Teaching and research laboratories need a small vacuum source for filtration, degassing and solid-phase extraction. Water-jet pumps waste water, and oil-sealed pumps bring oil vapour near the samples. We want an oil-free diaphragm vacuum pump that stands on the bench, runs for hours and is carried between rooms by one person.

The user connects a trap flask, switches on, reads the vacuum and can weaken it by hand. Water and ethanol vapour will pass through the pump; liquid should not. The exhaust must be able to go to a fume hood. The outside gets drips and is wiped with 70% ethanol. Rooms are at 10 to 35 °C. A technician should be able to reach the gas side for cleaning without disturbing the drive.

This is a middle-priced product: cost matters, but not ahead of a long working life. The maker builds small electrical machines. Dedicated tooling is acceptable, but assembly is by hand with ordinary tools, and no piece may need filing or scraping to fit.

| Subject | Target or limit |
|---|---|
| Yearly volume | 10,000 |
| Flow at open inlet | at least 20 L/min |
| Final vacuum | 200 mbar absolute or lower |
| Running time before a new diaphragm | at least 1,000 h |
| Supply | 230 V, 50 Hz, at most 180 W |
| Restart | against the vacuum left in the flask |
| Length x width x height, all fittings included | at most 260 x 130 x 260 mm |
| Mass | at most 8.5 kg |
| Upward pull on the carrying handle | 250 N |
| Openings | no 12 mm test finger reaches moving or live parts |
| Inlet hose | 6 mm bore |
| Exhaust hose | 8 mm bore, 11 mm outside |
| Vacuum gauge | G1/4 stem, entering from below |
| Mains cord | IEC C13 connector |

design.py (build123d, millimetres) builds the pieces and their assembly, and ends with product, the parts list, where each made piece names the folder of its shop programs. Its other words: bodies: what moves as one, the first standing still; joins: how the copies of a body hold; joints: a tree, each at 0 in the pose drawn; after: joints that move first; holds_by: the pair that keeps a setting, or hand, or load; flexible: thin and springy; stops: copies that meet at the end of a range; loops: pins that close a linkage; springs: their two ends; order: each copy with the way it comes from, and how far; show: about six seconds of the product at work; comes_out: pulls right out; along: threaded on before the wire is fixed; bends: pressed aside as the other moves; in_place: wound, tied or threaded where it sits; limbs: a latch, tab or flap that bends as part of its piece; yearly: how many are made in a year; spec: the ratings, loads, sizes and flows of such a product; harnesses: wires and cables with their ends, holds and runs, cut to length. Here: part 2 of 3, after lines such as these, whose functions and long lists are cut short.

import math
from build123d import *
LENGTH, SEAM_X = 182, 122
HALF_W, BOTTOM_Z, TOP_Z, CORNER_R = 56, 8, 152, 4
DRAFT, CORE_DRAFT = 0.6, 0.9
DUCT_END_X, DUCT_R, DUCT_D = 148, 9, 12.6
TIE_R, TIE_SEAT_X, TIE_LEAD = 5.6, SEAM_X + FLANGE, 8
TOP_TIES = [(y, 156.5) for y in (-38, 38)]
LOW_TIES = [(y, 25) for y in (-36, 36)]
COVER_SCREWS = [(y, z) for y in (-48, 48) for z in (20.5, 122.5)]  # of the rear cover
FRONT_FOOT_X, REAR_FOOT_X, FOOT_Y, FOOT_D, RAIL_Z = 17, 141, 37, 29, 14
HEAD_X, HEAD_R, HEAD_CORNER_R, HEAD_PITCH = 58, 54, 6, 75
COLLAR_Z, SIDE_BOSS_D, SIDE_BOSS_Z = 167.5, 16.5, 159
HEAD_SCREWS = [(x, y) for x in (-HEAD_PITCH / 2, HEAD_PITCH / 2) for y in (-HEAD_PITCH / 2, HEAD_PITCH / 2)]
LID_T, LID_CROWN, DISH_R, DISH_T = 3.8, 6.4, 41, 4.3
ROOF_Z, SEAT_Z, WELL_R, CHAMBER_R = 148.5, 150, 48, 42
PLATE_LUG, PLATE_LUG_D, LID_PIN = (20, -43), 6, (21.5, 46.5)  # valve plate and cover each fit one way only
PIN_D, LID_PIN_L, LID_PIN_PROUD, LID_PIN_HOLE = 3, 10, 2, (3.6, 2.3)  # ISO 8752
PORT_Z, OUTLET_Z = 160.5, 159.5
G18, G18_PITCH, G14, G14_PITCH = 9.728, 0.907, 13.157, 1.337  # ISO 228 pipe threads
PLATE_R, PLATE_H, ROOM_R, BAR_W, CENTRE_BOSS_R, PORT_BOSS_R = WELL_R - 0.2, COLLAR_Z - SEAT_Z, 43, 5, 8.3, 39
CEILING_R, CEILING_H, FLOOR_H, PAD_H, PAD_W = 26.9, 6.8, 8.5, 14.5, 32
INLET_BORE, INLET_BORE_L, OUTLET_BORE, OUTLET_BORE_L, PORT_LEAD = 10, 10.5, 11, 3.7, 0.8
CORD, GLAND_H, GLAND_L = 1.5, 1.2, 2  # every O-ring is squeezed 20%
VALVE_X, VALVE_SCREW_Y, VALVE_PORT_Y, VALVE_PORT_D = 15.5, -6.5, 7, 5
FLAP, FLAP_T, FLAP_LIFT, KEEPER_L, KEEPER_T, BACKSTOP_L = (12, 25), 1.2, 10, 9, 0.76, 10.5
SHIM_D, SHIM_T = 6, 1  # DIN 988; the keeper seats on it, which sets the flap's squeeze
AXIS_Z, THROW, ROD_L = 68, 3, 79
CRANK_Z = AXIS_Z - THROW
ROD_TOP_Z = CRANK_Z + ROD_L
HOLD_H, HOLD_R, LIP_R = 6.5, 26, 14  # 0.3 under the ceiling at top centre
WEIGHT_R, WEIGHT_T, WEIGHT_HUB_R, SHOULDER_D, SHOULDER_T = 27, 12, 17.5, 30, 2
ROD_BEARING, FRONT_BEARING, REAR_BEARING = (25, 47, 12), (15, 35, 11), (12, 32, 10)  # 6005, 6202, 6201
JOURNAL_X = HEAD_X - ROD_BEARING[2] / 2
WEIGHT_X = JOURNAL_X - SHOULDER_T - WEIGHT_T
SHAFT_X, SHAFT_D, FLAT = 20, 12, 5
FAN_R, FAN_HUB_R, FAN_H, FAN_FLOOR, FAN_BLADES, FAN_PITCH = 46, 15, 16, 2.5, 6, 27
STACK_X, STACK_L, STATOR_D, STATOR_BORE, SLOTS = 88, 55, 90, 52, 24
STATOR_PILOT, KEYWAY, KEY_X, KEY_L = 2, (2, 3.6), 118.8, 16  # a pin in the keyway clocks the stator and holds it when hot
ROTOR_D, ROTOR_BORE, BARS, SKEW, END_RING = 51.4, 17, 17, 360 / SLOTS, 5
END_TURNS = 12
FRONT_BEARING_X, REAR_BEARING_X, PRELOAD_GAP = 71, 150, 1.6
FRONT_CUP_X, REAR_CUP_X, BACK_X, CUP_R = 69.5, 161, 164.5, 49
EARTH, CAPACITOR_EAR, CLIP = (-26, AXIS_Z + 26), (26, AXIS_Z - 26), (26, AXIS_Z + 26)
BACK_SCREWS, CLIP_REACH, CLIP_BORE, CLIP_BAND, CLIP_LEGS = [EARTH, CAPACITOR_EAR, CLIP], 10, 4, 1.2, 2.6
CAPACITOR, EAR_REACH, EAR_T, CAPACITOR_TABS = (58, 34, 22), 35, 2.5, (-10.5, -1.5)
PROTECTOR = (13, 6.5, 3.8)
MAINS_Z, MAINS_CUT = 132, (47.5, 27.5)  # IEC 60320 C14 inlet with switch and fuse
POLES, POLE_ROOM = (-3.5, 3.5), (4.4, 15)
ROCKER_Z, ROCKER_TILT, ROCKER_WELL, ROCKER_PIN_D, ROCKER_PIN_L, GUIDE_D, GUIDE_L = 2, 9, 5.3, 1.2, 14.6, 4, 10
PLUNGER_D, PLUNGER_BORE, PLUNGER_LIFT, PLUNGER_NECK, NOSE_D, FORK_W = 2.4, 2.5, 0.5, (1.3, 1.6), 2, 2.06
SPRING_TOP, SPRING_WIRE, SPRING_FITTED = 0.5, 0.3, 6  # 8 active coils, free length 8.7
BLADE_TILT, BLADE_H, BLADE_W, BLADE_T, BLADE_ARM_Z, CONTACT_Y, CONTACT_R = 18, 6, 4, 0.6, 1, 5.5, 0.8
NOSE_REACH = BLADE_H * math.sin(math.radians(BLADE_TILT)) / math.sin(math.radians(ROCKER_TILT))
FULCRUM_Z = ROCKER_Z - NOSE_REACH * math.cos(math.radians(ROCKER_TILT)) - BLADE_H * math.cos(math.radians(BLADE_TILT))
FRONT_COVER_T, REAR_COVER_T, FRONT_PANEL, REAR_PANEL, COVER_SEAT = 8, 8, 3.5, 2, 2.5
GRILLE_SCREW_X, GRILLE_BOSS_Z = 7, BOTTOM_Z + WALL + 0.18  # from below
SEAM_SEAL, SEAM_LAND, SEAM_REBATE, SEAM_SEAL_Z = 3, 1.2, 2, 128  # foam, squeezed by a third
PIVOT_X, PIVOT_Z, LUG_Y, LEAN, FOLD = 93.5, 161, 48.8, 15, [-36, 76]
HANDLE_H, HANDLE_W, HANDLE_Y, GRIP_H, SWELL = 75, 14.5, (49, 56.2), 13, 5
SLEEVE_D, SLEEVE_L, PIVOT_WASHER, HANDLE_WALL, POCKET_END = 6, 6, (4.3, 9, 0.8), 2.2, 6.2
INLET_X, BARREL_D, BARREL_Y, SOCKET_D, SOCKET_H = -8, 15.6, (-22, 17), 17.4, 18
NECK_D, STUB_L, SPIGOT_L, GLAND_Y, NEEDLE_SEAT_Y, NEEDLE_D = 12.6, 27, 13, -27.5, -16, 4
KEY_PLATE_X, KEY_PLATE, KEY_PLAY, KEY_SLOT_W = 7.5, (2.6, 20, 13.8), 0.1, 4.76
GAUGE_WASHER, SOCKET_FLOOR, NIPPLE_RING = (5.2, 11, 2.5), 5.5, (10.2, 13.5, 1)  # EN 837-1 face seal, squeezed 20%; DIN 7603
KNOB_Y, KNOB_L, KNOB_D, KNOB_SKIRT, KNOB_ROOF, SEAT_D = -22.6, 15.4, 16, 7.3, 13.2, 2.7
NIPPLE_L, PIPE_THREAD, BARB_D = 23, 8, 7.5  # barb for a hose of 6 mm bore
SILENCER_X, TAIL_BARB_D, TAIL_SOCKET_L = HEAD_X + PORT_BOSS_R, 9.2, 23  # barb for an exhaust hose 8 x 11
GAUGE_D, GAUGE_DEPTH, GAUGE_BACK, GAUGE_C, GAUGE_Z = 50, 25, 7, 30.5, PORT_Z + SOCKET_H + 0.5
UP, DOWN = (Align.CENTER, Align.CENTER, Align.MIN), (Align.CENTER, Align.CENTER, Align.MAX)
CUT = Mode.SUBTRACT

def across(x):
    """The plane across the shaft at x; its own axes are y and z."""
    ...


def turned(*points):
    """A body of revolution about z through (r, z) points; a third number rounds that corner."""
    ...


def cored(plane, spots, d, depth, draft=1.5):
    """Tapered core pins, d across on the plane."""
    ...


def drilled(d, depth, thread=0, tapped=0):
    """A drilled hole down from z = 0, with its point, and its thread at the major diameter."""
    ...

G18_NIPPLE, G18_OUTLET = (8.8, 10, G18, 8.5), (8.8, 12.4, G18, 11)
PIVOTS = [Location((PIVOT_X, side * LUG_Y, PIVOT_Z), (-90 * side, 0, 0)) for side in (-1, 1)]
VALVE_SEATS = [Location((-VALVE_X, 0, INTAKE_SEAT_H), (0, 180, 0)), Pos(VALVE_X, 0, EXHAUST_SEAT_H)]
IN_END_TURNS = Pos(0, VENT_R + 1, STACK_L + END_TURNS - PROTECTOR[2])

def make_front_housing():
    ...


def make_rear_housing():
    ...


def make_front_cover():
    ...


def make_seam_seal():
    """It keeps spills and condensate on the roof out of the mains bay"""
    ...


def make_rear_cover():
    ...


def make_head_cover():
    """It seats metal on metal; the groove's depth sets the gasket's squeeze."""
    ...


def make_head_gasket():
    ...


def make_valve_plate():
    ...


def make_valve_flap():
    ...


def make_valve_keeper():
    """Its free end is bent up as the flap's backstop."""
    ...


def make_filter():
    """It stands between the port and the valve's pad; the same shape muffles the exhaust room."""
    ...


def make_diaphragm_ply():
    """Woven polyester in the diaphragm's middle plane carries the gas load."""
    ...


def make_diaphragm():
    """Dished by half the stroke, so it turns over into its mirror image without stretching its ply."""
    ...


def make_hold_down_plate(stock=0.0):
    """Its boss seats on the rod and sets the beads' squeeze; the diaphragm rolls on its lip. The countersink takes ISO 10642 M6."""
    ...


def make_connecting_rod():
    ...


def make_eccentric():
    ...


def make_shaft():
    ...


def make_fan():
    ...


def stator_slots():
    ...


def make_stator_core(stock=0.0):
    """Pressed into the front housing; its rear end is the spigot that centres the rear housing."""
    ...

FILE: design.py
def make_stator_winding():
    with BuildPart() as winding:
        with BuildSketch(Plane.XY.offset(-4)):
            add(stator_slots())
        extrude(amount=STACK_L + 8)
        with Locations((0, 0, -END_TURNS), (0, 0, STACK_L + 1.5)):
            add(turned((26.8, 0, 2), (39.5, 0, 2), (39.5, END_TURNS - 1.5, 2), (26.8, END_TURNS - 1.5, 2)))
        with Locations(IN_END_TURNS):  # the protector is laced in before the end turns are pressed to size
            Box(*PROTECTOR, align=UP, mode=CUT)
    return winding.part


def rotor_bars():
    """Tapered bars of 25 mm2, sized for the casting alloy and skewed by one stator slot."""
    with BuildSketch() as section:
        Polygon((16.2, -0.75), (24.9, -2.35), (24.9, 2.35), (16.2, 0.75), align=None)
        fillet(section.vertices().group_by(Axis.X)[-1], 1.7)
    bar = Solid.extrude_linear_with_rotation(section.face(), (0, 0, 0), (0, 0, STACK_L), SKEW)
    return [place * bar for place in PolarLocations(0, BARS).local_locations]


def make_rotor_core(stock=0.0):
    with BuildPart() as core:
        Cylinder(ROTOR_D / 2 + stock, STACK_L, align=UP)
        Hole(ROTOR_BORE / 2 - stock)
        add(rotor_bars(), mode=CUT)
    return core.part


def make_rotor_cage():
    with BuildPart() as cage:
        for z, way in ((0, -1), (STACK_L, 1)):
            add(turned((13.4, z), (25.2, z), (24.9, z + way * END_RING), (13.8, z + way * END_RING)))
        add(rotor_bars())
    return cage.part


def handle_outline(inset=0.0):
    inner, outer = HANDLE_Y[0] + inset, HANDLE_Y[1] - inset
    under, low = HANDLE_H - GRIP_H + inset, -HANDLE_W / 2
    side = [(0, under - SWELL), (34, under), (inner, under), (inner, low), (outer, low), (outer, HANDLE_H - inset)]
    with BuildSketch() as outline:
        Polygon(*side, *[(-y, z) for y, z in reversed(side[1:])], align=None)
        for y, z, r in ((0, under - SWELL, 30), (34, under, 30), (inner, under, 1.5 + inset), (outer, HANDLE_H - inset, 4.5 - inset)):
            for mirrored in {y, -y}:
                fillet(outline.vertices().sort_by_distance((mirrored, z, 0))[0], r)
    return outline.sketch


def handle_pins():
    """The pivot holes; each washer presses an O-ring on the floor of the counterbore, which brakes the handle."""
    seat, r, recess = LUG_Y + SLEEVE_L - GLAND_H, SLEEVE_D / 2, PIVOT_WASHER[1] / 2 + 0.25
    with BuildPart() as pins:
        for side in (-1, 1):
            add(turned((0, LUG_Y), (r + 0.1, LUG_Y), (r + 0.15, seat), (recess, seat), (recess + 0.05, seat + 5), (0, seat + 5)), rotation=(90 * side, 0, 0))
    return pins.part


def make_handle():
    with BuildPart() as handle:
        with BuildSketch(Plane.YZ):
            add(handle_outline())
        extrude(amount=2.5, taper=1)
        extrude(handle.faces().sort_by(Axis.X)[-1], HANDLE_W / 2 - 2.5, taper=9)
        fillet(handle.faces().sort_by(Axis.X)[-1].edges().filter_by(lambda edge: edge.center().Z > 0), 1)
        mirror(about=Plane.YZ)
        with BuildSketch(Plane.XZ), Locations((0, HANDLE_H)):
            SlotCenterToCenter(2 * HANDLE_H, HANDLE_W, rotation=90)
        extrude(amount=HALF_W + 5, both=True, mode=Mode.INTERSECT)
        with BuildSketch(across(HANDLE_W / 2)):  # cored from behind, between ribs
            add(handle_outline(HANDLE_WALL))
            split(bisect_by=Plane.XZ.offset(-POCKET_END), keep=Keep.BOTTOM)
            with Locations((0, HANDLE_H / 2 - 3)):
                Rectangle(3 * HALF_W, 1.6, mode=CUT)
            with Locations((0, HANDLE_H - GRIP_H / 2)), GridLocations(22, 0, 5, 1):
                Rectangle(1.6, 2 * GRIP_H, mode=CUT)
        extrude(amount=HANDLE_WALL - HANDLE_W, taper=1, mode=CUT)
        add(handle_pins(), mode=CUT)
    return handle.part


ALONG_Y, ALONG_X = Rot(-90, 0, 0), Rot(0, 90, 0)


def fitting_cores():
    """The needle's bore and seat, the nipple's bore, the passage to the pump, the gauge socket and the bleed hole."""
    tip, seat, end = BARREL_Y[0] - SPIGOT_L, NEEDLE_SEAT_Y, BARREL_Y[1]
    return [ALONG_Y * turned((0, tip), (3.2, tip), (3, seat), (SEAT_D / 2, seat), (SEAT_D / 2 - 0.05, seat + 2), (0, seat + 2)),
            ALONG_Y * turned((0, seat + 2), (4, seat + 2), (4.3, end), (0, end)),
            ALONG_X * turned((0, 3), (2.1, 3), (2.35, STUB_L), (0, STUB_L)),
            turned((0, 2.5), (2.65, 2.5), (2.7, SOCKET_FLOOR), (G14 / 2, SOCKET_FLOOR), (G14 / 2, SOCKET_H), (0, SOCKET_H)),
            cored(Plane.XY.offset(-BARREL_D / 2), [(0, seat - 3)], 1.8, BARREL_D / 2 - 2, 1)]


def fitting_body():
    """Its stub plugs into the valve plate; the key plate, shut in the collar by the head cover, holds it in and upright."""
    (start, end), r, tip = BARREL_Y, BARREL_D / 2, BARREL_Y[0] - SPIGOT_L
    key, stub, root, gland = KEY_PLATE_X - INLET_X, INLET_BORE / 2 - 0.05, INLET_BORE / 2 - GLAND_H, STUB_L - 4
    with BuildPart() as fitting:
        add(ALONG_Y * turned((0, tip), (4.5, tip), (5, tip + 0.5), (5, start - KNOB_SKIRT), (5.8, start - KNOB_SKIRT), (5.8, GLAND_Y - 1), (4.7, GLAND_Y - 1), (4.7, GLAND_Y + 1),
                             (5.8, GLAND_Y + 1), (5.8, start), (r, start, 0.8), (r, end, 0.8), (0, end)))
        add(turned((0, 0), (SOCKET_D / 2, 0), (SOCKET_D / 2 - 0.2, SOCKET_H, 0.5), (0, SOCKET_H)))
        add(ALONG_X * turned((0, 0), (NECK_D / 2, 0), (NECK_D / 2, key + 1), (stub, key + 1), (stub, gland), (root, gland), (root, gland + GLAND_L), (stub, gland + GLAND_L),
                             (stub, STUB_L - 0.6), (stub - 0.4, STUB_L), (0, STUB_L)))
        with BuildSketch(), Locations((key + KEY_PLATE[0] / 2, 0)):
            Rectangle(*KEY_PLATE[:2])
        extrude(amount=KEY_PLATE[2] / 2, both=True, taper=DRAFT)
    return fitting.part


def make_inlet_fitting():
    with BuildPart() as fitting:
        add(fitting_body())
        add(fitting_cores(), mode=CUT)
        with Locations(Pos(0, BARREL_Y[1]) * ALONG_Y):
            add(drilled(*G18_NIPPLE), mode=CUT)
    return fitting.part


def knob_hollow():
    """A skirt that stays on the O-ring until the M10 x 1 thread runs out."""
    return turned((0, 0), (5.96, 0), (5.86, KNOB_SKIRT), (5, KNOB_SKIRT), (5, KNOB_ROOF), (4.2, KNOB_ROOF), (3.4, KNOB_L - 0.6), (0, KNOB_L - 0.6))


def make_bleed_knob():
    seat = KNOB_Y - NEEDLE_SEAT_Y
    with BuildPart() as knob:
        with BuildSketch(Plane.XY.offset(5)):
            RegularPolygon(7.3, 6, major_radius=False)
        extrude(amount=-5, taper=1)
        with BuildSketch(Plane.XY.offset(5)) as grip:
            Circle(KNOB_D / 2 + 0.4)
            with PolarLocations(KNOB_D / 2 + 2.3, 8, 22.5):
                Circle(3, mode=CUT)
            fillet(grip.vertices(), 0.8)
        extrude(amount=KNOB_L - 5, taper=1)
        add(turned((0, KNOB_L - 1), (5, KNOB_L - 1), (5, KNOB_L + 0.3), (3, KNOB_L + 1.8, 4), (0, KNOB_L + 1.8)))
        add(knob_hollow(), mode=CUT)
        add(turned((0, KNOB_L), (NEEDLE_D / 2 + 0.1, KNOB_L), (NEEDLE_D / 2 - 0.15, seat + 1.5), (SEAT_D / 2 - 0.5, seat - 1.5), (0, seat - 1.5)))  # the needle
    return knob.part


def nipple_bore():
    return turned((0, -PIPE_THREAD), (2.3, -PIPE_THREAD), (1.95, NIPPLE_L), (0, NIPPLE_L))


def make_hose_nipple():
    r = BARB_D / 2
    with BuildPart() as nipple:
        add(turned((0, -PIPE_THREAD), (G18 / 2, -PIPE_THREAD), (G18 / 2, 0), (7, 0), (7, 1.8), (4.2, 1.8), (4.2, 9), (r - 0.5, 9), (r - 0.5, 12), (r, 12),
                   (r - 0.5, 17), (r, 17), (r, 19), (r - 0.9, NIPPLE_L), (0, NIPPLE_L)))
        with BuildSketch():
            RegularPolygon(5.5, 6, major_radius=False)
        extrude(amount=5.5)
        add(nipple_bore(), mode=CUT)
    return nipple.part


SILENCER_L, SILENCER_SEAT = DUCT_END_X - SILENCER_X, PLATE_R - PORT_BOSS_R - OUTLET_BORE_L


def silencer_cores():
    """A round bore from the nose, and from the tail a socket for a 4 mm key."""
    with BuildPart() as socket:
        with BuildSketch(Plane.XY.offset(SILENCER_L)):
            RegularPolygon(2.27, 6, major_radius=False)
        extrude(amount=-TAIL_SOCKET_L, taper=DRAFT)
    return cored(Plane.XY, [(0, 0)], 5.6, SILENCER_L - TAIL_SOCKET_L, DRAFT), socket.part


def make_silencer():
    """The tail pipe of the muffled exhaust room: it screws home on its collar, and its barb lies within the duct."""
    seat, land, root, gland, r, end = SILENCER_SEAT, OUTLET_BORE / 2 - 0.12, OUTLET_BORE / 2 - GLAND_H, SILENCER_SEAT + 0.8, TAIL_BARB_D / 2, SILENCER_L
    with BuildPart() as silencer:
        add(turned((0, 0), (G18 / 2, 0), (G18 / 2, seat - 0.35), (land, seat - 0.04), (land, gland), (root, gland), (root, gland + GLAND_L), (land, gland + GLAND_L), (land, gland + 4),
                   (r, gland + 5.5), (r, end - 15), (r - 0.5, end - 15), (r - 0.5, end - 10), (r, end - 10), (r - 0.5, end - 5), (r, end - 5), (r, end - 4), (r - 0.9, end), (0, end)))
        add(silencer_cores(), mode=CUT)
    return silencer.part


FOOT_SEAT, FOOT_H = 4.4, BOTTOM_Z - 0.2


def make_foot():
    """A suction lip round a solid ring that bears the weight and keeps the screw off the bench."""
    r = FOOT_D / 2
    return turned((2, FOOT_SEAT), (4.3, FOOT_SEAT), (4.5, 0), (7.5, 0), (8, 2.4, 0.6), (r - 1.5, 0), (r, 0), (r, 0.8), (7.5, 5, 2), (7.5, FOOT_H), (2, FOOT_H))


# Bought parts

def make_screw(d, length, head_d, head_h, kind="pan"):
    r, tip = head_d / 2, [(d / 2, 0.12 * d - length), (0.38 * d, -length), (0, -length)]
    head = {"pan": [(0, head_h), (0.62 * r, head_h, 0.7 * r), (r, 0.45 * head_h, 0.2 * r), (r, 0), (d / 2, 0)],
            "button": [(0, head_h), (0.6 * r, head_h, 0.5 * r), (r, 0.15 * head_h), (r, 0), (d / 2, 0)],
            "cap": [(0, head_h), (r, head_h, 0.1 * d), (r, 0), (d / 2, 0)],
            "countersunk": [(0, 0), (r, 0), (d / 2, d / 2 - r)], "set": [(0, 0), (d / 2, 0)]}[kind]
    with BuildPart() as screw:
        add(turned(*head, *tip))
        with BuildSketch(Plane.XY.offset(head_h)):
            if kind == "pan":
                Rectangle(d, 0.2 * d)
                Rectangle(0.2 * d, d)
            else:
                RegularPolygon({"cap": 0.75, "set": 0.5}.get(kind, 2 / 3) * d / 2, 6, major_radius=False)
        extrude(amount=-0.4 * d, mode=CUT)
    return screw.part


def make_ring(bore, outside, width):
    with BuildPart() as ring:
        Cylinder(outside / 2, width, align=UP)
        Hole(bore / 2)
    return ring.part


def make_spring_pin(length):
    with BuildPart() as pin:
        Cylinder(PIN_D / 2, length, align=DOWN)
        chamfer(pin.edges().filter_by(GeomType.CIRCLE), 0.3)
        Hole(PIN_D / 2 - 0.6)
        Box(0.36, PIN_D, length, align=(Align.CENTER, Align.MAX, Align.MAX), mode=CUT)
    return pin.part


def make_bearing(bore, outside, width):
    race, a, b = (bore + 0.32 * (outside - bore)) / 2, 0.4 * width, 0.6 * width
    inner = turned((bore / 2, 0), (race, 0), (race, a - 0.03), (race - 0.6, a - 0.03), (race - 0.6, b + 0.03), (race, b + 0.03), (race, width), (bore / 2, width))
    return inner, turned((outside / 2, 0), (race + 0.3, 0), (race + 0.3, a), (race - 0.55, a), (race - 0.55, b), (race + 0.3, b), (race + 0.3, width), (outside / 2, width))


def make_preload_washer():
    wave, turns = (PRELOAD_GAP - 0.4) / 2, [math.radians(10 * k) for k in range(36)]
    rims = [Edge.make_spline([(r * math.cos(a), r * math.sin(a), wave + wave * math.cos(3 * a)) for a in turns], periodic=True) for r in (13.2, 15.8)]
    with BuildPart() as washer:
        extrude(Face.make_surface_from_curves(*rims), amount=0.4, dir=(0, 0, 1))
    return washer.part


def make_o_ring(bore):
    with BuildPart() as ring:
        Torus((bore + CORD) / 2, CORD / 2)
    return ring.part


DIAL_SINK, BEZEL_L, WINDOW_R = 5.5, 4.5, GAUGE_D / 2 - 2.5
DIAL = Plane((0, GAUGE_BACK - GAUGE_DEPTH + DIAL_SINK, GAUGE_C), (1, 0, 0), (0, -1, 0))
DIAL_SCREWS = [(-4.2, -14), (4.2, -14)]


def make_gauge_case():
    r, back = GAUGE_D / 2, DIAL_SINK - GAUGE_DEPTH
    return DIAL.location * turned((0, back), (r - 0.9, back, 2), (r - 0.6, DIAL_SINK - BEZEL_L), (r, DIAL_SINK - BEZEL_L), (r, DIAL_SINK, 1.5), (WINDOW_R, DIAL_SINK, 0.6), (WINDOW_R, 0), (0, 0))


def make_gauge_window():
    with BuildPart() as window:
        with BuildSketch(DIAL.offset(DIAL_SINK - 2)):
            Circle(WINDOW_R)
        extrude(amount=1)
    return window.part


def make_gauge_stem():
    with BuildPart() as stem:
        with BuildSketch(Plane.XY.offset(1)):
            Rectangle(14, 14)
        extrude(amount=GAUGE_C - 20)
        add(turned((0, 1), (6.9, 1), (9.2, 2.4), (9.2, GAUGE_C), (0, GAUGE_C)), mode=Mode.INTERSECT)
        add(turned((0, 1), (G14 / 2, 1), (G14 / 2, -10.3), (G14 / 2 - 0.7, -11), (2.5, -11), (2.5, -12.5), (1.25, -12.5), (1.25, 0), (0, 0)))
        add(make_gauge_case(), mode=CUT)
    return stem.part


def make_gauge_dial():
    with BuildPart() as dial:
        with BuildSketch(DIAL):
            Circle(WINDOW_R - 0.1)
            for r, count, length, width in ((15.8, 51, 1.4, 0.25), (15.3, 11, 2.4, 0.5), (18, 31, 1, 0.25), (18.4, 7, 1.8, 0.45)):  # MPa inside, inches of mercury outside
                with PolarLocations(r, count, -45, 270, endpoint=True):
                    Rectangle(length, width, mode=CUT)
            with Locations(*DIAL_SCREWS):
                Circle(0.7, mode=CUT)
        extrude(amount=0.5)
        with BuildSketch(DIAL), PolarLocations(14, 1, -50.5):  # the pointer's stop pin
            Circle(0.7)
        extrude(amount=2)
    return dial.part


def make_gauge_screw():
    return turned((0, -0.5), (0.7, -0.5), (0.7, 0), (1.4, 0), (1.4, 0.6, 0.5), (0, 0.6))


def make_gauge_pointer():
    with BuildPart() as pointer:
        with BuildSketch(DIAL.offset(1.2).rotated((0, 45, 0))):
            Polygon((-11, -1.3), (17.5, -0.2), (17.5, 0.2), (-11, 1.3), align=None)
        extrude(amount=0.5)
        with BuildSketch(DIAL.offset(0.6)):
            Circle(2.3)
        extrude(amount=1.8)
    return pointer.part


MAINS_DEPTH, PINS_X, SWITCH_X = 24, -13.5, 14
MAINS_TABS = {"L": (PINS_X - 2, -7), "N": (PINS_X - 2, 7), "E": (PINS_X + 2, 0)}
LIVE_X, NEUTRAL_X = (SWITCH_X + x for x in POLES)
SWITCH_TABS = {"1": (LIVE_X, -4), "2": (NEUTRAL_X, -4), "3": (LIVE_X, 4), "4": (NEUTRAL_X, 4)}  # the blades close 1 to 3 and 2 to 4


def pole_room():
    """The tab at +y ends in the blade's notched saddle and rest, the one at -y in the fixed contact; both are one with the body"""
    contact = Vector(CONTACT_Y, BLADE_ARM_Z - CONTACT_R).rotate(Axis.Z, -BLADE_TILT)
    with BuildPart() as space:
        with BuildSketch(Plane.YZ):
            with Locations((0, contact.Y)):
                Rectangle(POLE_ROOM[1], -FULCRUM_Z, align=(Align.CENTER, Align.MIN))
                with GridLocations(2 * contact.X, 0, 2, 1):
                    Circle(CONTACT_R, mode=CUT)
            Polygon((0, 0), (-0.6, 0.6), (-1, 0.6), (-1, contact.Y), (1, contact.Y), (1, 0.6), (0.6, 0.6), align=None, mode=CUT)
        extrude(amount=POLE_ROOM[0] / 2, both=True)
    return space.part


def make_mains_inlet():
    with BuildPart() as inlet:
        with BuildSketch():
            RectangleRounded(MAINS_CUT[0] + 4, MAINS_CUT[1] + 3.5, 2)
        extrude(amount=3)
        with BuildSketch():
            RectangleRounded(MAINS_CUT[0] - 0.4, MAINS_CUT[1] - 0.4, 2.3)
        extrude(amount=-MAINS_DEPTH)
        with BuildSketch(Plane.XY.offset(3)), Locations((PINS_X, 0)):
            Polygon((-8.3, -12.3), (3.3, -12.3), (8.3, -7.3), (8.3, 7.3), (3.3, 12.3), (-8.3, 12.3), align=None)
        extrude(amount=-16.5, mode=CUT)
        with Locations(*[(x, y, -6.25) for x, y in MAINS_TABS.values()]):
            Box(4, 2, 15.5)
        with Locations(*[(x, y, -MAINS_DEPTH) for x, y in (MAINS_TABS | SWITCH_TABS).values()]):
            Box(4.8, 0.8, 16)
        with Locations((SWITCH_X, 0, 3)):
            Box(13, 19.2, ROCKER_WELL, align=DOWN, mode=CUT)  # its floor stops the rocker
        with Locations(Pos(SWITCH_X, 0, ROCKER_Z) * ALONG_X):
            Cylinder(ROCKER_PIN_D / 2 + 0.03, ROCKER_PIN_L + 0.2, mode=CUT)
        with Locations((LIVE_X, 0, FULCRUM_Z), (NEUTRAL_X, 0, FULCRUM_Z)):
            add(pole_room(), mode=CUT)
        with BuildSketch(Plane.XY.offset(3)):  # the fuse drawer
            Rectangle(8, 24)
            Rectangle(7, 23, mode=CUT)
        extrude(amount=-1.5, mode=CUT)
        with BuildSketch(Plane.YZ):  # snaps behind the panel
            edge = MAINS_CUT[1] / 2
            Polygon((edge - 0.5, -REAR_PANEL - 0.1), (edge + 1, -REAR_PANEL - 0.1), (edge - 0.5, -REAR_PANEL - 7), align=None)
            mirror(about=Plane.YZ)
        extrude(amount=4, both=True)
    return inlet.part


def make_mains_rocker():
    with BuildPart() as rocker:
        with BuildSketch(Plane.YZ):
            Polygon((-8.8, 3.2), (0, 1.8), (8.8, 3.2), (8.2, -3), (-8.2, -3), align=None)
        extrude(amount=6.3, both=True)
        with Locations(ALONG_X):
            Cylinder(ROCKER_PIN_D / 2, ROCKER_PIN_L)
        with Locations(*[(x, 0, SPRING_TOP) for x in POLES]):
            Cylinder(GUIDE_D / 2, GUIDE_L, align=DOWN)
            Cylinder(PLUNGER_BORE / 2, GUIDE_L, align=DOWN, mode=CUT)
    return rocker.part


def make_switch_plunger():
    (neck_d, neck_l), top = PLUNGER_NECK, NOSE_REACH + SPRING_TOP - SPRING_FITTED
    with BuildPart() as plunger:
        add(turned((0, 0), (neck_d / 2, 0), (neck_d / 2, neck_l), (PLUNGER_D / 2, neck_l), (PLUNGER_D / 2, top), (0, top)))
        Sphere(NOSE_D / 2)
    return plunger.part


def make_contact_blade():
    """It stands on a knife edge; its fork takes the plunger's nose."""
    tip, low, high, cheek, top = CONTACT_Y + CONTACT_R, BLADE_ARM_Z, BLADE_ARM_Z + BLADE_T, FORK_W / 2 + BLADE_T, BLADE_H + 0.4
    with BuildPart() as blade:
        with BuildSketch(Plane.YZ):
            Polygon((0, 0), (BLADE_T / 2, low), (tip, low), (tip, high), (0.5, high), (0.5, BLADE_H - 2), (cheek, BLADE_H - 1), (cheek, top), (0, top), align=None)
            mirror(about=Plane.YZ)
            with Locations((0, BLADE_H + NOSE_D / 2)):
                SlotOverall(2 * NOSE_D, FORK_W, rotation=90, mode=CUT)
        extrude(amount=BLADE_W / 2, both=True)
    return blade.part


def make_capacitor():
    with BuildPart() as capacitor:
        Box(*CAPACITOR, align=UP)
        fillet(capacitor.edges().filter_by(Axis.Y), 1)
        with BuildSketch():
            with Locations((EAR_REACH + 5, 0)):
                RectangleRounded(16, 12, 4, align=(Align.MAX, Align.CENTER))
            with Locations((EAR_REACH, 0)):
                Circle(2.15, mode=CUT)
        extrude(amount=EAR_T)
        with Locations(*[(x, CAPACITOR[1] / 2, CAPACITOR[2] / 2) for x in CAPACITOR_TABS]):
            Box(4.8, 16, 0.8)
    return capacitor.part


def make_protector():
    with BuildPart() as protector:
        Box(*PROTECTOR, align=UP)
        fillet(protector.edges().filter_by(Axis.X), 1)
    return protector.part


def make_cable_clip():
    """The cable runs along y above x = 0; the screw is at +x."""
    r, bend, end = (CLIP_BORE + CLIP_BAND) / 2, 1 + CLIP_BAND / 2, CLIP_REACH + 5
    loop_z, leg_z = r + CLIP_BAND / 2, CLIP_LEGS - CLIP_BAND / 2
    fall = math.degrees(math.asin((loop_z - leg_z - bend) / (r + bend)))
    bend_x = (r + bend) * math.cos(math.radians(fall))
    with BuildPart() as clip:
        with BuildLine(Plane.XZ) as path:
            Line((end, CLIP_BAND / 2), (0, CLIP_BAND / 2))
            CenterArc((0, loop_z), r, -90, -270 - fall)
            CenterArc((bend_x, leg_z + bend), bend, 180 - fall, 90 + fall)
            Line((bend_x, leg_z), (end, leg_z))
        with BuildSketch(across(end)), Locations((0, CLIP_BAND / 2)):
            Rectangle(10, CLIP_BAND)
        sweep(path=path.line)
        with Locations((CLIP_REACH, 0)):
            Hole(2.2)
        fillet(clip.edges().filter_by(Axis.Z).group_by(Axis.X)[-1], 4)
    return clip.part


def on_shaft(x, z=AXIS_Z):
    return Location((x, 0, z), (0, 90, 0))


BACK_PANEL_X = LENGTH + REAR_COVER_T
WINDING_END_X = STACK_X + STACK_L + END_TURNS
INTAKE, EXHAUST = (Pos(HEAD_X, 0, SEAT_Z) * seat for seat in VALVE_SEATS)
FEET = [(x, y) for x in (FRONT_FOOT_X, REAR_FOOT_X) for y in (-FOOT_Y, FOOT_Y)]
INLET, GAUGE = Pos(INLET_X, 0, PORT_Z), Pos(INLET_X, 0, GAUGE_Z)
MAINS = across(BACK_PANEL_X).location * Pos(0, MAINS_Z)
ROCKER = MAINS * Location((SWITCH_X, 0, ROCKER_Z), (ROCKER_TILT, 0, 0))
NOSES, SPRING_FEET, SPRING_SEATS = ([ROCKER * Pos(x, 0, z) for x in POLES] for z in (-NOSE_REACH, SPRING_TOP - SPRING_FITTED, SPRING_TOP))
FULCRUMS = [MAINS * Location((SWITCH_X + x, 0, FULCRUM_Z), (-BLADE_TILT, 0, 0)) for x in POLES]

if __name__ == "__main__":
    rod_rings, front_rings, rear_rings = (make_bearing(*b) for b in (ROD_BEARING, FRONT_BEARING, REAR_BEARING))
    flap, keeper, foam, foot, dial_screw = make_valve_flap(), make_valve_keeper(), make_filter(), make_foot(), make_gauge_screw()
    head_screw, tie_screw, cover_screw = make_screw(5, 12, 9.5, 3.7), make_screw(4, 20, 7, 4, "cap"), make_screw(3, 8, 5.6, 2.4)
    valve_screw, shim, pivot_screw = make_screw(3, 5, 5.7, 1.65, "button"), make_ring(3.05, SHIM_D, SHIM_T), make_screw(4, 12, 8, 3.1)
    short_screw, sleeve, pivot_ring, pivot_washer = make_screw(4, 8, 8, 3.1), make_ring(4.2, SLEEVE_D, SLEEVE_L), make_o_ring(SLEEVE_D), make_ring(*PIVOT_WASHER)
    plunger, blade, spring = make_switch_plunger(), make_contact_blade(), make_ring(PLUNGER_D - 2 * SPRING_WIRE, PLUNGER_D, SPRING_FITTED)
    assembly = Compound(children=[
        Location() * make_front_housing(),  # Front housing-1
        Location() * make_rear_housing(),  # Rear housing-1
        *[across(TIE_SEAT_X).location * Pos(y, z) * tie_screw for y, z in TOP_TIES + LOW_TIES],  # Housing screw
        on_shaft(STACK_X) * make_stator_core(),  # Stator core-1
        on_shaft(STACK_X) * make_stator_winding(),  # Stator winding-1
        on_shaft(STACK_X) * IN_END_TURNS * make_protector(),  # Thermal protector-1
        Pos(KEY_X, 0, AXIS_Z - STATOR_D / 2 + KEYWAY[0] - 0.3) * make_spring_pin(KEY_L),  # Stator pin-1
        on_shaft(STACK_X) * make_rotor_core(),  # Rotor core-1
        on_shaft(STACK_X) * make_rotor_cage(),  # Rotor cage-1
        on_shaft(SHAFT_X) * make_shaft(),  # Shaft-1
        on_shaft(FRONT_BEARING_X) * front_rings[0],  # Front bearing inner-1
        on_shaft(FRONT_BEARING_X) * front_rings[1],  # Front bearing outer-1
        on_shaft(REAR_BEARING_X) * rear_rings[0],  # Rear bearing inner-1
        on_shaft(REAR_BEARING_X) * rear_rings[1],  # Rear bearing outer-1
        on_shaft(REAR_BEARING_X + REAR_BEARING[2]) * make_preload_washer(),  # Preload washer-1
        on_shaft(WEIGHT_X) * make_eccentric(),  # Eccentric-1
        Pos(WEIGHT_X + WEIGHT_T / 2, 0, AXIS_Z + FLAT + 16) * make_screw(6, 16, 6, 0, "set"),  # Set screw-1
        on_shaft(JOURNAL_X, CRANK_Z) * rod_rings[0],  # Rod bearing inner-1
        on_shaft(JOURNAL_X, CRANK_Z) * rod_rings[1],  # Rod bearing outer-1
        Pos(HEAD_X, 0, CRANK_Z) * make_connecting_rod(),  # Connecting rod-1
        Pos(HEAD_X, 0, ROD_TOP_Z) * make_diaphragm(),  # Diaphragm-1
        Pos(HEAD_X, 0, ROD_TOP_Z) * make_diaphragm_ply(),  # Diaphragm ply-1
        Pos(HEAD_X, 0, ROD_TOP_Z) * make_hold_down_plate(),  # Hold-down plate-1
        Pos(HEAD_X, 0, ROD_TOP_Z + HOLD_H) * make_screw(6, 16, 13.44, 0, "countersunk"),  # Hold-down screw-1
        on_shaft(SHAFT_X - FAN_FLOOR) * make_fan(),  # Fan-1
        Location((SHAFT_X - FAN_FLOOR, 0, AXIS_Z), (0, -90, 0)) * make_screw(4, 10, 8, 3.1),  # Fan screw-1
        Pos(HEAD_X, 0, SEAT_Z) * make_valve_plate(),  # Valve plate-1

        *[seat * flap for seat in (INTAKE, EXHAUST)],  # Valve flap
        *[seat * Pos(0, VALVE_SCREW_Y) * shim for seat in (INTAKE, EXHAUST)],  # Valve shim
        *[seat * Pos(0, VALVE_SCREW_Y, SHIM_T) * keeper for seat in (INTAKE, EXHAUST)],  # Valve keeper
        *[seat * Pos(0, VALVE_SCREW_Y, SHIM_T + KEEPER_T) * valve_screw for seat in (INTAKE, EXHAUST)],  # Valve screw
        Pos(HEAD_X, 0, SEAT_Z + FLOOR_H) * foam,  # Filter-1
        Location((HEAD_X, 0, SEAT_Z + FLOOR_H), (0, 0, 180)) * foam,  # Silencer plug-1
        Pos(HEAD_X, 0, COLLAR_Z + LID_PIN_PROUD) * Pos(*LID_PIN) * make_spring_pin(LID_PIN_L),  # Head pin-1
        Pos(HEAD_X, 0, COLLAR_Z) * make_head_gasket(),  # Head gasket-1
        Pos(HEAD_X, 0, COLLAR_Z) * make_head_cover(),  # Head cover-1
        *[Pos(HEAD_X + x, y, COLLAR_Z + LID_T) * head_screw for x, y in HEAD_SCREWS],  # Head screw
        Pos(HEAD_X, 0, COLLAR_Z + DISH_T) * make_screw(5, 10, 9.5, 3.7),  # Centre screw-1
        on_shaft(SILENCER_X, OUTLET_Z) * make_silencer(),  # Silencer-1
        on_shaft(SILENCER_X + SILENCER_SEAT + 0.8 + GLAND_L / 2, OUTLET_Z) * make_o_ring(8.5),  # Outlet O-ring-1
        INLET * make_inlet_fitting(),  # Inlet fitting-1
        INLET * Pos(STUB_L - 4 + GLAND_L / 2, 0) * ALONG_X * make_o_ring(7.5),  # Inlet O-ring-1
        INLET * Pos(0, BARREL_Y[1]) * ALONG_Y * make_ring(*NIPPLE_RING),  # Nipple sealing ring-1
        INLET * Pos(0, BARREL_Y[1] + NIPPLE_RING[2]) * ALONG_Y * make_hose_nipple(),  # Hose nipple-1
        INLET * Pos(0, 0, SOCKET_FLOOR) * make_ring(*GAUGE_WASHER),  # Gauge seal-1
        INLET * Pos(0, GLAND_Y) * ALONG_Y * make_o_ring(9),  # Knob O-ring-1
        INLET * Location((0, KNOB_Y, 0), (90, 0, 0)) * make_bleed_knob(),  # Bleed knob-1
        GAUGE * make_gauge_stem(),  # Gauge stem-1
        GAUGE * make_gauge_case(),  # Gauge case-1
        GAUGE * make_gauge_dial(),  # Gauge dial-1
        *[GAUGE * DIAL.location * Pos(x, y, 0.5) * dial_screw for x, y in DIAL_SCREWS],  # Gauge screw
        GAUGE * make_gauge_pointer(),  # Gauge pointer-1
        GAUGE * make_gauge_window(),  # Gauge window-1
        Location((PIVOT_X, 0, PIVOT_Z), (0, LEAN, 0)) * make_handle(),  # Handle-1
        *[pivot * sleeve for pivot in PIVOTS],  # Pivot sleeve
        *[pivot * Pos(0, 0, SLEEVE_L - CORD / 2) * pivot_ring for pivot in PIVOTS],  # Pivot O-ring
        *[pivot * Pos(0, 0, SLEEVE_L) * pivot_washer for pivot in PIVOTS],  # Pivot washer
        *[pivot * Pos(0, 0, SLEEVE_L + PIVOT_WASHER[2]) * pivot_screw for pivot in PIVOTS],  # Pivot screw
        Rot(0, 0, 180) * make_front_cover(),  # Front cover-1
        Pos(LENGTH, 0) * make_rear_cover(),  # Rear cover-1
        across(LENGTH + SEAM_REBATE - SEAM_SEAL).location * make_seam_seal(),  # Seam seal-1
        *[across(LENGTH + COVER_SEAT).location * Pos(y, z) * cover_screw for y, z in COVER_SCREWS],  # Cover screw
        Location((GRILLE_SCREW_X, 0, BOTTOM_Z - 0.1), (180, 0, 0)) * make_screw(2.9, 9.5, 5.5, 2.4),  # Grille screw-1
        MAINS * make_mains_inlet(),  # Mains inlet-1
        ROCKER * make_mains_rocker(),  # Mains rocker-1
        *[place * spring for place in SPRING_FEET],  # Switch spring
        *[place * plunger for place in NOSES],  # Switch plunger
        *[place * blade for place in FULCRUMS],  # Contact blade
        across(BACK_X).location * Pos(CAPACITOR_EAR[0] - EAR_REACH, CAPACITOR_EAR[1]) * make_capacitor(),  # Capacitor-1
        across(BACK_X + EAR_T).location * Pos(*CAPACITOR_EAR) * short_screw,  # Capacitor screw-1
        across(BACK_X + 0.8).location * Pos(*EARTH) * make_ring(4.1, 7.6, 0.9),  # Earth washer-1
        across(BACK_X + 1.7).location * Pos(*EARTH) * short_screw,  # Earth screw-1
        across(BACK_X).location * Location((CLIP[0] + CLIP_REACH, CLIP[1], 0), (0, 0, 180)) * make_cable_clip(),  # Cable clip-1
        across(BACK_X + CLIP_LEGS).location * Pos(*CLIP) * short_screw,  # Clip screw-1
        *[Pos(x, y) * foot for x, y in FEET],  # Foot
        *[Location((x, y, FOOT_SEAT), (180, 0, 0)) * short_screw for x, y in FEET],  # Foot screw
    ])

X, Y, Z = [1, 0, 0], [0, 1, 0], [0, 0, 1]
BACKWARD, NEAR, BELOW = [-1, 0, 0], [0, -1, 0], [0, 0, -1]
WHITE, BLUE, BEIGE, ALLOY = "#f2f2f0 paint", "#5b8495 plastic", "#c4b29a plastic", "aluminium A380"
GAUGE_UNIT, MAINS_UNIT = "Bourdon vacuum gauge 50 x 25, 0 to -0.1 MPa, class 1.6, G1/4 below", "IEC C14 mains inlet with 2-pole switch and fuse T2A, 250 V, snap-in; plunger springs 3 N, rocker 5 N"


def made(name, material, finish, **more):
    return {name: {"folder": name.lower().replace(" ", "_").replace("-", "_"), "material": material, "finish": finish, **more}}


def thread(male, d, pitch, start, end):
    return {"male": male, "d": d, "pitch": pitch, "from": start, "to": end}


def copies(name, *numbers):
    return [f"{name}-{n}" for n in numbers]


def put(names, way, travel):
    return {"put": names if isinstance(names, list) else [names], "from": way, "travel": travel}


OUTLET_H, SPIGOT_Y = OUTLET_Z - SEAT_Z, BARREL_Y[0] - SPIGOT_L
FITTING_THREADS = [thread(True, 10, 1, [0, SPIGOT_Y, 0], [0, BARREL_Y[0] - KNOB_SKIRT, 0]), thread(False, G14, G14_PITCH, [0, 0, SOCKET_H], [0, 0, SOCKET_FLOOR])]
FITTING_TAPS = [thread(False, G18, G18_PITCH, [0, BARREL_Y[1], 0], [0, BARREL_Y[1] - G18_NIPPLE[3], 0])]
KNOB_THREADS = [thread(False, 10, 1, [0, 0, KNOB_SKIRT], [0, 0, KNOB_ROOF])]
NIPPLE_THREADS = [thread(True, G18, G18_PITCH, [0, 0, -PIPE_THREAD], [0, 0, 0])]
SILENCER_THREADS = [thread(True, G18, G18_PITCH, [0, 0, 0], [0, 0, SILENCER_SEAT - 0.35])]
GAUGE_COPIES = [f"Gauge {part}-1" for part in ("stem", "case", "dial", "pointer", "window")] + copies("Gauge screw", 1, 2)
MAINS_COPIES = ["Mains inlet-1", "Mains rocker-1", *copies("Switch spring", 1, 2), *copies("Switch plunger", 1, 2), *copies("Contact blade", 1, 2)]
BEARINGS = {name: [f"{name} bearing inner-1", f"{name} bearing outer-1"] for name in ("Front", "Rear", "Rod")}
HINGE_Y = VALVE_SCREW_Y + KEEPER_L / 2  # where a flap bends, at its keeper's edge
FLAP_BOX = [[-FLAP[0], HINGE_Y, -1], [FLAP[0], FLAP[1], 2]]

CLIP_AT = [BACK_X + CLIP_BORE / 2 + CLIP_BAND, CLIP[0] + CLIP_REACH, CLIP[1]]
CAPACITOR_TOP = [BACK_X + CAPACITOR[2] / 2, CAPACITOR_EAR[0] - EAR_REACH + sum(CAPACITOR_TABS) / 2, CAPACITOR_EAR[1] + CAPACITOR[1] / 2 + 1]
GRIP_AT = [PIVOT_X + (HANDLE_H - GRIP_H / 2) * math.sin(math.radians(LEAN)), 0, PIVOT_Z + (HANDLE_H - GRIP_H / 2) * math.cos(math.radians(LEAN))]
NIPPLE_MOUTH = [INLET_X, BARREL_Y[1] + NIPPLE_L, PORT_Z]


def tabs(*names):
    """Insulated push-on receptacles on tabs of the mains inlet."""
    pins = {name: [BACK_PANEL_X - MAINS_DEPTH - 1, y, MAINS_Z + z] for name, (y, z) in (MAINS_TABS | SWITCH_TABS).items() if name in names}
    return {"on": "Mains inlet-1", "by": "spade 4.8", "at": [sum(v) / len(v) for v in zip(*pins.values())], "out": BACKWARD, "pins": pins}


def leads(on, at, out, row, pitch):
    return {"on": on, "by": "lead", "at": at, "out": out, "row": row, "pitch": pitch}


product = {
    "name": "Oil-free diaphragm vacuum pump, 20 L/min",
    "yearly": 10000,
    "pieces": {
        **made("Front housing", ALLOY, WHITE), **made("Rear housing", ALLOY, WHITE), **made("Head cover", ALLOY, WHITE),
        **made("Valve plate", ALLOY, "aluminium", threads=[thread(False, G18, G18_PITCH, [PLATE_R - OUTLET_BORE_L, 0, OUTLET_H], [PORT_BOSS_R, 0, OUTLET_H])]),
        **made("Connecting rod", ALLOY, "aluminium"), **made("Hold-down plate", ALLOY, "aluminium"),
        **made("Diaphragm", "rubber FKM", "black rubber"), **made("Valve flap", "rubber FKM", "black rubber"), **made("Head gasket", "rubber FKM", "black rubber"),
        **made("Diaphragm ply", "fabric", "white fabric"), **made("Valve keeper", "stainless steel 304", "stainless steel"),
        **made("Seam seal", "foam", "black foam"),  # closed-cell EPDM, self-adhesive
        **made("Filter", "foam", "grey foam"), **made("Silencer plug", "foam", "grey foam", folder="filter"),  # open-cell polyurethane
        **made("Silencer", "PP", BEIGE, threads=SILENCER_THREADS),
        **made("Eccentric", "sintered steel", "steel"), **made("Shaft", "steel C45", "steel"), **made("Fan", "PA6-GF30", "black plastic"),
        **made("Stator core", "electrical steel M400-50A", "steel"), **made("Stator winding", "copper winding", "copper"),
        **made("Rotor core", "electrical steel M400-50A", "steel"), **made("Rotor cage", ALLOY, "aluminium"),
        **made("Front cover", "ABS V0", BLUE), **made("Rear cover", "ABS V0", BLUE), **made("Handle", "PA6-GF30", BLUE),
        **made("Inlet fitting", "PA6", BEIGE, threads=FITTING_THREADS + FITTING_TAPS),
        **made("Bleed knob", "PA6", BEIGE, threads=KNOB_THREADS), **made("Hose nipple", "PA6", BEIGE, threads=NIPPLE_THREADS),
        **made("Foot", "rubber NBR", "black rubber"),
        **{f"{name} bearing {ring}": {"bought": f"BEARING {number}"} for name, number in (("Front", 6202), ("Rear", 6201), ("Rod", 6005)) for ring in ("inner", "outer")},
        **{name: {"bought": size, "finish": "stainless steel", "material": "stainless steel 304"} for name, size in {
            "Head screw": "ISO7045 M5x12", "Centre screw": "ISO7045 M5x10", "Pivot screw": "ISO7045 M4x12", "Valve screw": "ISO7380 M3x5", "Hold-down screw": "ISO10642 M6x16",
            "Pivot washer": "ISO7089 M4"}.items()},
        **{name: {"bought": size} for name, size in {
            "Housing screw": "ISO4762 M4x20", "Set screw": "ISO4026 M6x16", "Fan screw": "ISO7045 M4x10", "Foot screw": "ISO7045 M4x8", "Capacitor screw": "ISO7045 M4x8",
            "Earth screw": "ISO7045 M4x8", "Clip screw": "ISO7045 M4x8", "Grille screw": "TAPPING 2.9x9.5"}.items()},
        "Cover screw": {"bought": "ISO7045 M3x8", "finish": "blackened steel"},
        **{f"{name} O-ring": {"bought": f"ORING {bore}x1.5", "material": "rubber FKM"} for name, bore in (("Knob", 9), ("Inlet", 7.5), ("Outlet", 8.5))},
        # Picked 2.5, 3 or 3.5 thick, so that the gauge is tight where its dial faces the knob's side
        "Gauge seal": {"bought": "flat gauge seal G1/4, 5.2 x 11 x 2.5, FKM", "material": "rubber FKM", "finish": "black rubber", "grams": 0.34},
        "Nipple sealing ring": {"bought": "flat sealing ring 10 x 13.5 x 1, PTFE, for G1/8", "material": "PTFE", "finish": "white plastic", "grams": 0.13},
        **{f"{name} pin": {"bought": f"slotted spring pin ISO 8752 3 x {length}, heavy duty, 6.32 kN", "material": "spring steel", "finish": "oiled spring steel",
                           "grams": 0.033 * length, "flexible": True} for name, length in (("Stator", KEY_L), ("Head", LID_PIN_L))},
        "Pivot O-ring": {"bought": "ORING 6x1.5", "material": "rubber NBR"},
        "Earth washer": {"bought": "spring lock washer M4, DIN 127 B, 4.1 x 7.6 x 0.9", "material": "spring steel", "finish": "zinc steel", "grams": 0.2},
        "Valve shim": {"bought": "shim ring 3 x 6 x 1, stainless, DIN 988", "material": "stainless steel 304", "finish": "stainless steel", "grams": 0.17},
        "Pivot sleeve": {"bought": "round spacer M4 x 6, bore 4.2, outside 6, stainless", "material": "stainless steel 304", "finish": "stainless steel", "grams": 0.7},
        "Preload washer": {"bought": "wave spring washer for bearing 6201, 31.6 x 26.4 x 0.4, 50 N", "material": "spring steel", "finish": "bright steel", "grams": 0.74, "flexible": True},
        "Gauge stem": {"bought": GAUGE_UNIT, "material": "brass", "finish": "brass", "grams": 20, "threads": [thread(True, G14, G14_PITCH, [0, 0, 0], [0, 0, -11])]},
        "Gauge case": {"bought": GAUGE_UNIT, "material": "mild steel S235", "finish": "black paint", "grams": 55},
        "Gauge dial": {"bought": GAUGE_UNIT, "material": "aluminium", "finish": "white paint", "grams": 2.4},
        "Gauge screw": {"bought": GAUGE_UNIT, "material": "brass", "finish": "chrome", "grams": 0.03},
        "Gauge pointer": {"bought": GAUGE_UNIT, "material": "aluminium", "finish": "black paint", "grams": 0.2},
        "Gauge window": {"bought": GAUGE_UNIT, "material": "pc", "finish": "clear", "grams": 1.9},
        "Mains inlet": {"bought": MAINS_UNIT, "material": "pa6", "finish": "black plastic", "grams": 27},
        "Mains rocker": {"bought": MAINS_UNIT, "material": "pc", "finish": "red plastic", "grams": 1.5},
        "Switch spring": {"bought": MAINS_UNIT, "material": "spring steel", "finish": "bright steel", "grams": 0.04},
        "Switch plunger": {"bought": MAINS_UNIT, "material": "pa66", "finish": "white plastic", "grams": 0.03},
        "Contact blade": {"bought": MAINS_UNIT, "material": "brass", "finish": "silver", "grams": 0.5},
        "Capacitor": {"bought": "motor run capacitor CBB61 6 uF 450 V, 58 x 34 x 22, with ear and 4.8 tabs", "material": "abs filled with film and resin", "finish": "black plastic", "grams": 58},
        "Cable clip": {"bought": "nylon P-clip 4 mm, 10 wide, M4, black", "material": "PA6", "finish": "black plastic", "grams": 0.55, "flexible": True},
        "Thermal protector": {"bought": "winding thermal protector 130 C, 250 V 5 A, opens when hot, sleeved, leads", "material": "PBT-GF30", "finish": "white plastic", "grams": 2},
    },
    "bodies": {
        "frame": ["Front housing-1"],
        "crank": ["Shaft-1", "Rotor core-1", "Rotor cage-1", "Eccentric-1", "Set screw-1", "Fan-1", "Fan screw-1", *[rings[0] for rings in BEARINGS.values()]],
        "rod": ["Connecting rod-1", "Rod bearing outer-1", "Hold-down plate-1", "Hold-down screw-1"],
        "handle": ["Handle-1"], "knob": ["Bleed knob-1"], "pointer": ["Gauge pointer-1"], "rocker": ["Mains rocker-1", *copies("Switch spring", 1, 2)],
        **{f"plunger {n}": [f"Switch plunger-{n}"] for n in (1, 2)}, **{f"blade {n}": [f"Contact blade-{n}"] for n in (1, 2)},
    },
    "joins": [
        ["Stator core-1", "Front housing-1", "press"], ["Rotor core-1", "Shaft-1", "press"],
        ["Stator winding-1", "Stator core-1", "glue"], ["Thermal protector-1", "Stator winding-1", "glue"],  # wedged, laced and varnished
        ["Rotor cage-1", "Rotor core-1", "overmould"],  # die-cast in the core, which is ground afterwards
        ["Front bearing inner-1", "Shaft-1", "press"], ["Rear bearing inner-1", "Shaft-1", "press"],
        ["Rod bearing inner-1", "Eccentric-1", "press"],
        # N7 seats with retaining compound, as aluminium loosens when warm; the bearings have C3 play
        ["Rod bearing outer-1", "Connecting rod-1", "press"], ["Front bearing outer-1", "Front housing-1", "press"],
        ["Stator pin-1", "Front housing-1", "press"], ["Head pin-1", "Front housing-1", "press"], ["Diaphragm-1", "Diaphragm ply-1", "overmould"],
        ["Mains inlet-1", "Rear cover-1", "snap"], ["Front cover-1", "Front housing-1", "snap"], ["Seam seal-1", "Rear cover-1", "glue"],
        # Medium threadlocker on the screws that turn or shake; they can still be undone
        ["Set screw-1", "Eccentric-1", "glue"], ["Fan screw-1", "Shaft-1", "glue"], ["Hold-down screw-1", "Connecting rod-1", "glue"],
        *[[f"{screw}-{n}", seat, "glue"] for screw, seat in (("Valve screw", "Valve plate-1"), ("Pivot screw", "Front housing-1")) for n in (1, 2)],
        *[[f"Foot screw-{n}", "Front housing-1" if n < 3 else "Rear housing-1", "glue"] for n in (1, 2, 3, 4)],
    ],
    "joints": [
        {"name": "crank", "type": "hinge", "on": "frame", "moves": "crank", "at": [FRONT_BEARING_X, 0, AXIS_Z], "axis": BACKWARD},
        {"name": "rod", "type": "hinge", "on": "crank", "moves": "rod", "at": [HEAD_X, 0, CRANK_Z], "axis": X},
        {"name": "handle", "type": "hinge", "on": "frame", "moves": "handle", "at": [PIVOT_X, 0, PIVOT_Z], "axis": Y, "range": FOLD, "holds_by": ["Pivot O-ring-1", "Handle-1"]},
        {"name": "bleed", "type": "screw", "on": "frame", "moves": "knob", "at": [INLET_X, KNOB_Y, PORT_Z], "axis": NEAR, "pitch": 1, "range": [0, 2700], "comes_out": True,
         "holds_by": ["Knob O-ring-1", "Bleed knob-1"]},  # two turns open the needle fully
        {"name": "pointer", "type": "hinge", "on": "frame", "moves": "pointer", "at": [INLET_X, 0, GAUGE_Z + GAUGE_C], "axis": Y, "range": [-270, 0], "holds_by": "load"},
        {"name": "switch", "type": "hinge", "on": "frame", "moves": "rocker", "at": list(ROCKER.position), "axis": NEAR, "range": [0, 2 * ROCKER_TILT],
         "holds_by": ["Switch plunger-1", "Contact blade-1"]},
        *[{"name": f"plunger {n}", "type": "slide", "on": "rocker", "moves": f"plunger {n}", "at": list(nose.position), "axis": list(nose.z_axis.direction), "range": [0, PLUNGER_LIFT]}
          for n, nose in enumerate(NOSES, 1)],
        *[{"name": f"blade {n}", "type": "hinge", "on": "frame", "moves": f"blade {n}", "at": list(fulcrum.position), "axis": Y, "range": [0, 2 * BLADE_TILT]}
          for n, fulcrum in enumerate(FULCRUMS, 1)],
    ],
    "stops": [{"joint": "handle", "at": FOLD[1], "between": ["Handle-1", "Rear housing-1"]}, {"joint": "handle", "at": FOLD[0], "between": ["Handle-1", "Head cover-1"]},
              {"joint": "bleed", "at": 0, "between": ["Bleed knob-1", "Inlet fitting-1"]},
              *[{"joint": "switch", "at": end, "between": ["Contact blade-1", "Mains inlet-1"]} for end in (0, 2 * ROCKER_TILT)]],
    "loops": [{"between": ["frame", "rod"], "type": "slot", "at": [HEAD_X, 0, ROD_TOP_Z], "axis": X, "along": Z},
              *[{"between": [f"plunger {n}", f"blade {n}"], "at": list(nose.position), "axis": Y} for n, nose in enumerate(NOSES, 1)]],  # each nose turns in its fork
    "springs": [{"copy": f"Switch spring-{n}", "from": ["rocker", list(seat.position)], "to": [f"plunger {n}", list(end.position)]}
                for n, (seat, end) in enumerate(zip(SPRING_SEATS, SPRING_FEET), 1)],
    "bends": [[layer, by] for layer in ("Diaphragm-1", "Diaphragm ply-1") for by in ("Connecting rod-1", "Hold-down plate-1")],
    "limbs": [{"name": name, "of": f"Valve flap-{n}", "box": FLAP_BOX, "at": list((seat * Pos(0, HINGE_Y, FLAP_T)).position), "axis": axis, "range": [0, FLAP_LIFT]}
              for n, name, seat, axis in ((1, "intake", INTAKE, BACKWARD), (2, "exhaust", EXHAUST, X))],
    "order": [
        {"put": ["Front housing-1"]}, put("Stator pin-1", BELOW, 20), put("Head pin-1", Z, 15),
        {"group": "stator", "steps": [{"put": ["Stator core-1"]}, {"put": ["Stator winding-1"], "in_place": "wound"}, put("Thermal protector-1", X, 10)]},
        put("@stator", X, 60),
        {"group": "rotor", "steps": [{"put": ["Rotor core-1"]}, put("Rotor cage-1", X, 60),  # the cage is cast in place
                                     put("Shaft-1", BACKWARD, 80), put(BEARINGS["Front"], BACKWARD, 70), put(BEARINGS["Rear"], X, 20)]},
        put("@rotor", X, 150),  # stator and front bearing slide into the heated housing
        {"group": "end shield", "steps": [{"put": ["Rear housing-1"]}, put("Preload washer-1", BACKWARD, 45)]},
        put("@end shield", X, 60), put(copies("Housing screw", 1, 2, 3, 4), X, 80),
        {"group": "crank", "steps": [{"put": ["Connecting rod-1"]}, put(BEARINGS["Rod"], BACKWARD, 30), put("Eccentric-1", BACKWARD, 30), put("Set screw-1", Z, 25)]},
        put("@crank", BACKWARD, 90),  # the set screw is tightened now, through the open front
        put("Fan-1", BACKWARD, 45), put("Fan screw-1", BACKWARD, 35),
        {"group": "diaphragm", "steps": [{"put": ["Diaphragm ply-1"]}, put("Diaphragm-1", Z, 15)]},  # moulded round its ply
        put("@diaphragm", Z, 30), put("Hold-down plate-1", Z, 30), put("Hold-down screw-1", Z, 40),  # tightened to 4 N m
        {"group": "valves", "steps": [{"put": ["Valve plate-1"]}, *[put(f"Valve {part}-{n}", way, 20) for n, way in ((1, BELOW), (2, Z)) for part in ("flap", "shim", "keeper", "screw")],
                                      {"group": "inlet", "steps": [{"put": ["Inlet fitting-1"]}, put("Inlet O-ring-1", X, 10)]}, put("@inlet", BACKWARD, 20)]},
        put("@valves", Z, 25),
        put(["Filter-1", "Silencer plug-1"], Z, 15),
        {"group": "lid", "steps": [{"put": ["Head cover-1"]}, put("Head gasket-1", BELOW, 10)]},
        put("@lid", Z, 15), put([*copies("Head screw", 1, 2, 3, 4), "Centre screw-1"], Z, 20),
        {"group": "silencer", "steps": [{"put": ["Silencer-1"]}, put("Outlet O-ring-1", BACKWARD, 15)]}, put("@silencer", X, 60),
        put("Nipple sealing ring-1", Y, 10), put("Hose nipple-1", Y, 15), put("Knob O-ring-1", NEAR, 15), put("Bleed knob-1", NEAR, 30), put("Gauge seal-1", Z, 20), put(GAUGE_COPIES, Z, 20),
        put("Capacitor-1", X, 30), put("Capacitor screw-1", X, 30), put("Earth washer-1", X, 25), put("Earth screw-1", X, 30),
        put("Cable clip-1", X, 25), put("Clip screw-1", X, 30),
        {"group": "rear cover", "steps": [{"put": ["Rear cover-1"]}, put("Seam seal-1", BACKWARD, 15), put(MAINS_COPIES, X, 45)]},
        put("@rear cover", X, 45), put(copies("Cover screw", 1, 2, 3, 4), X, 20), put("Front cover-1", BACKWARD, 60), put("Grille screw-1", BELOW, 15),
        put("Handle-1", Z, 30), *[put(f"Pivot {part}-{n}", way, 20) for n, way in ((1, NEAR), (2, Y)) for part in ("sleeve", "O-ring", "washer", "screw")],
        put(copies("Foot", 1, 2, 3, 4), BELOW, 10), put(copies("Foot screw", 1, 2, 3, 4), BELOW, 20),
    ],
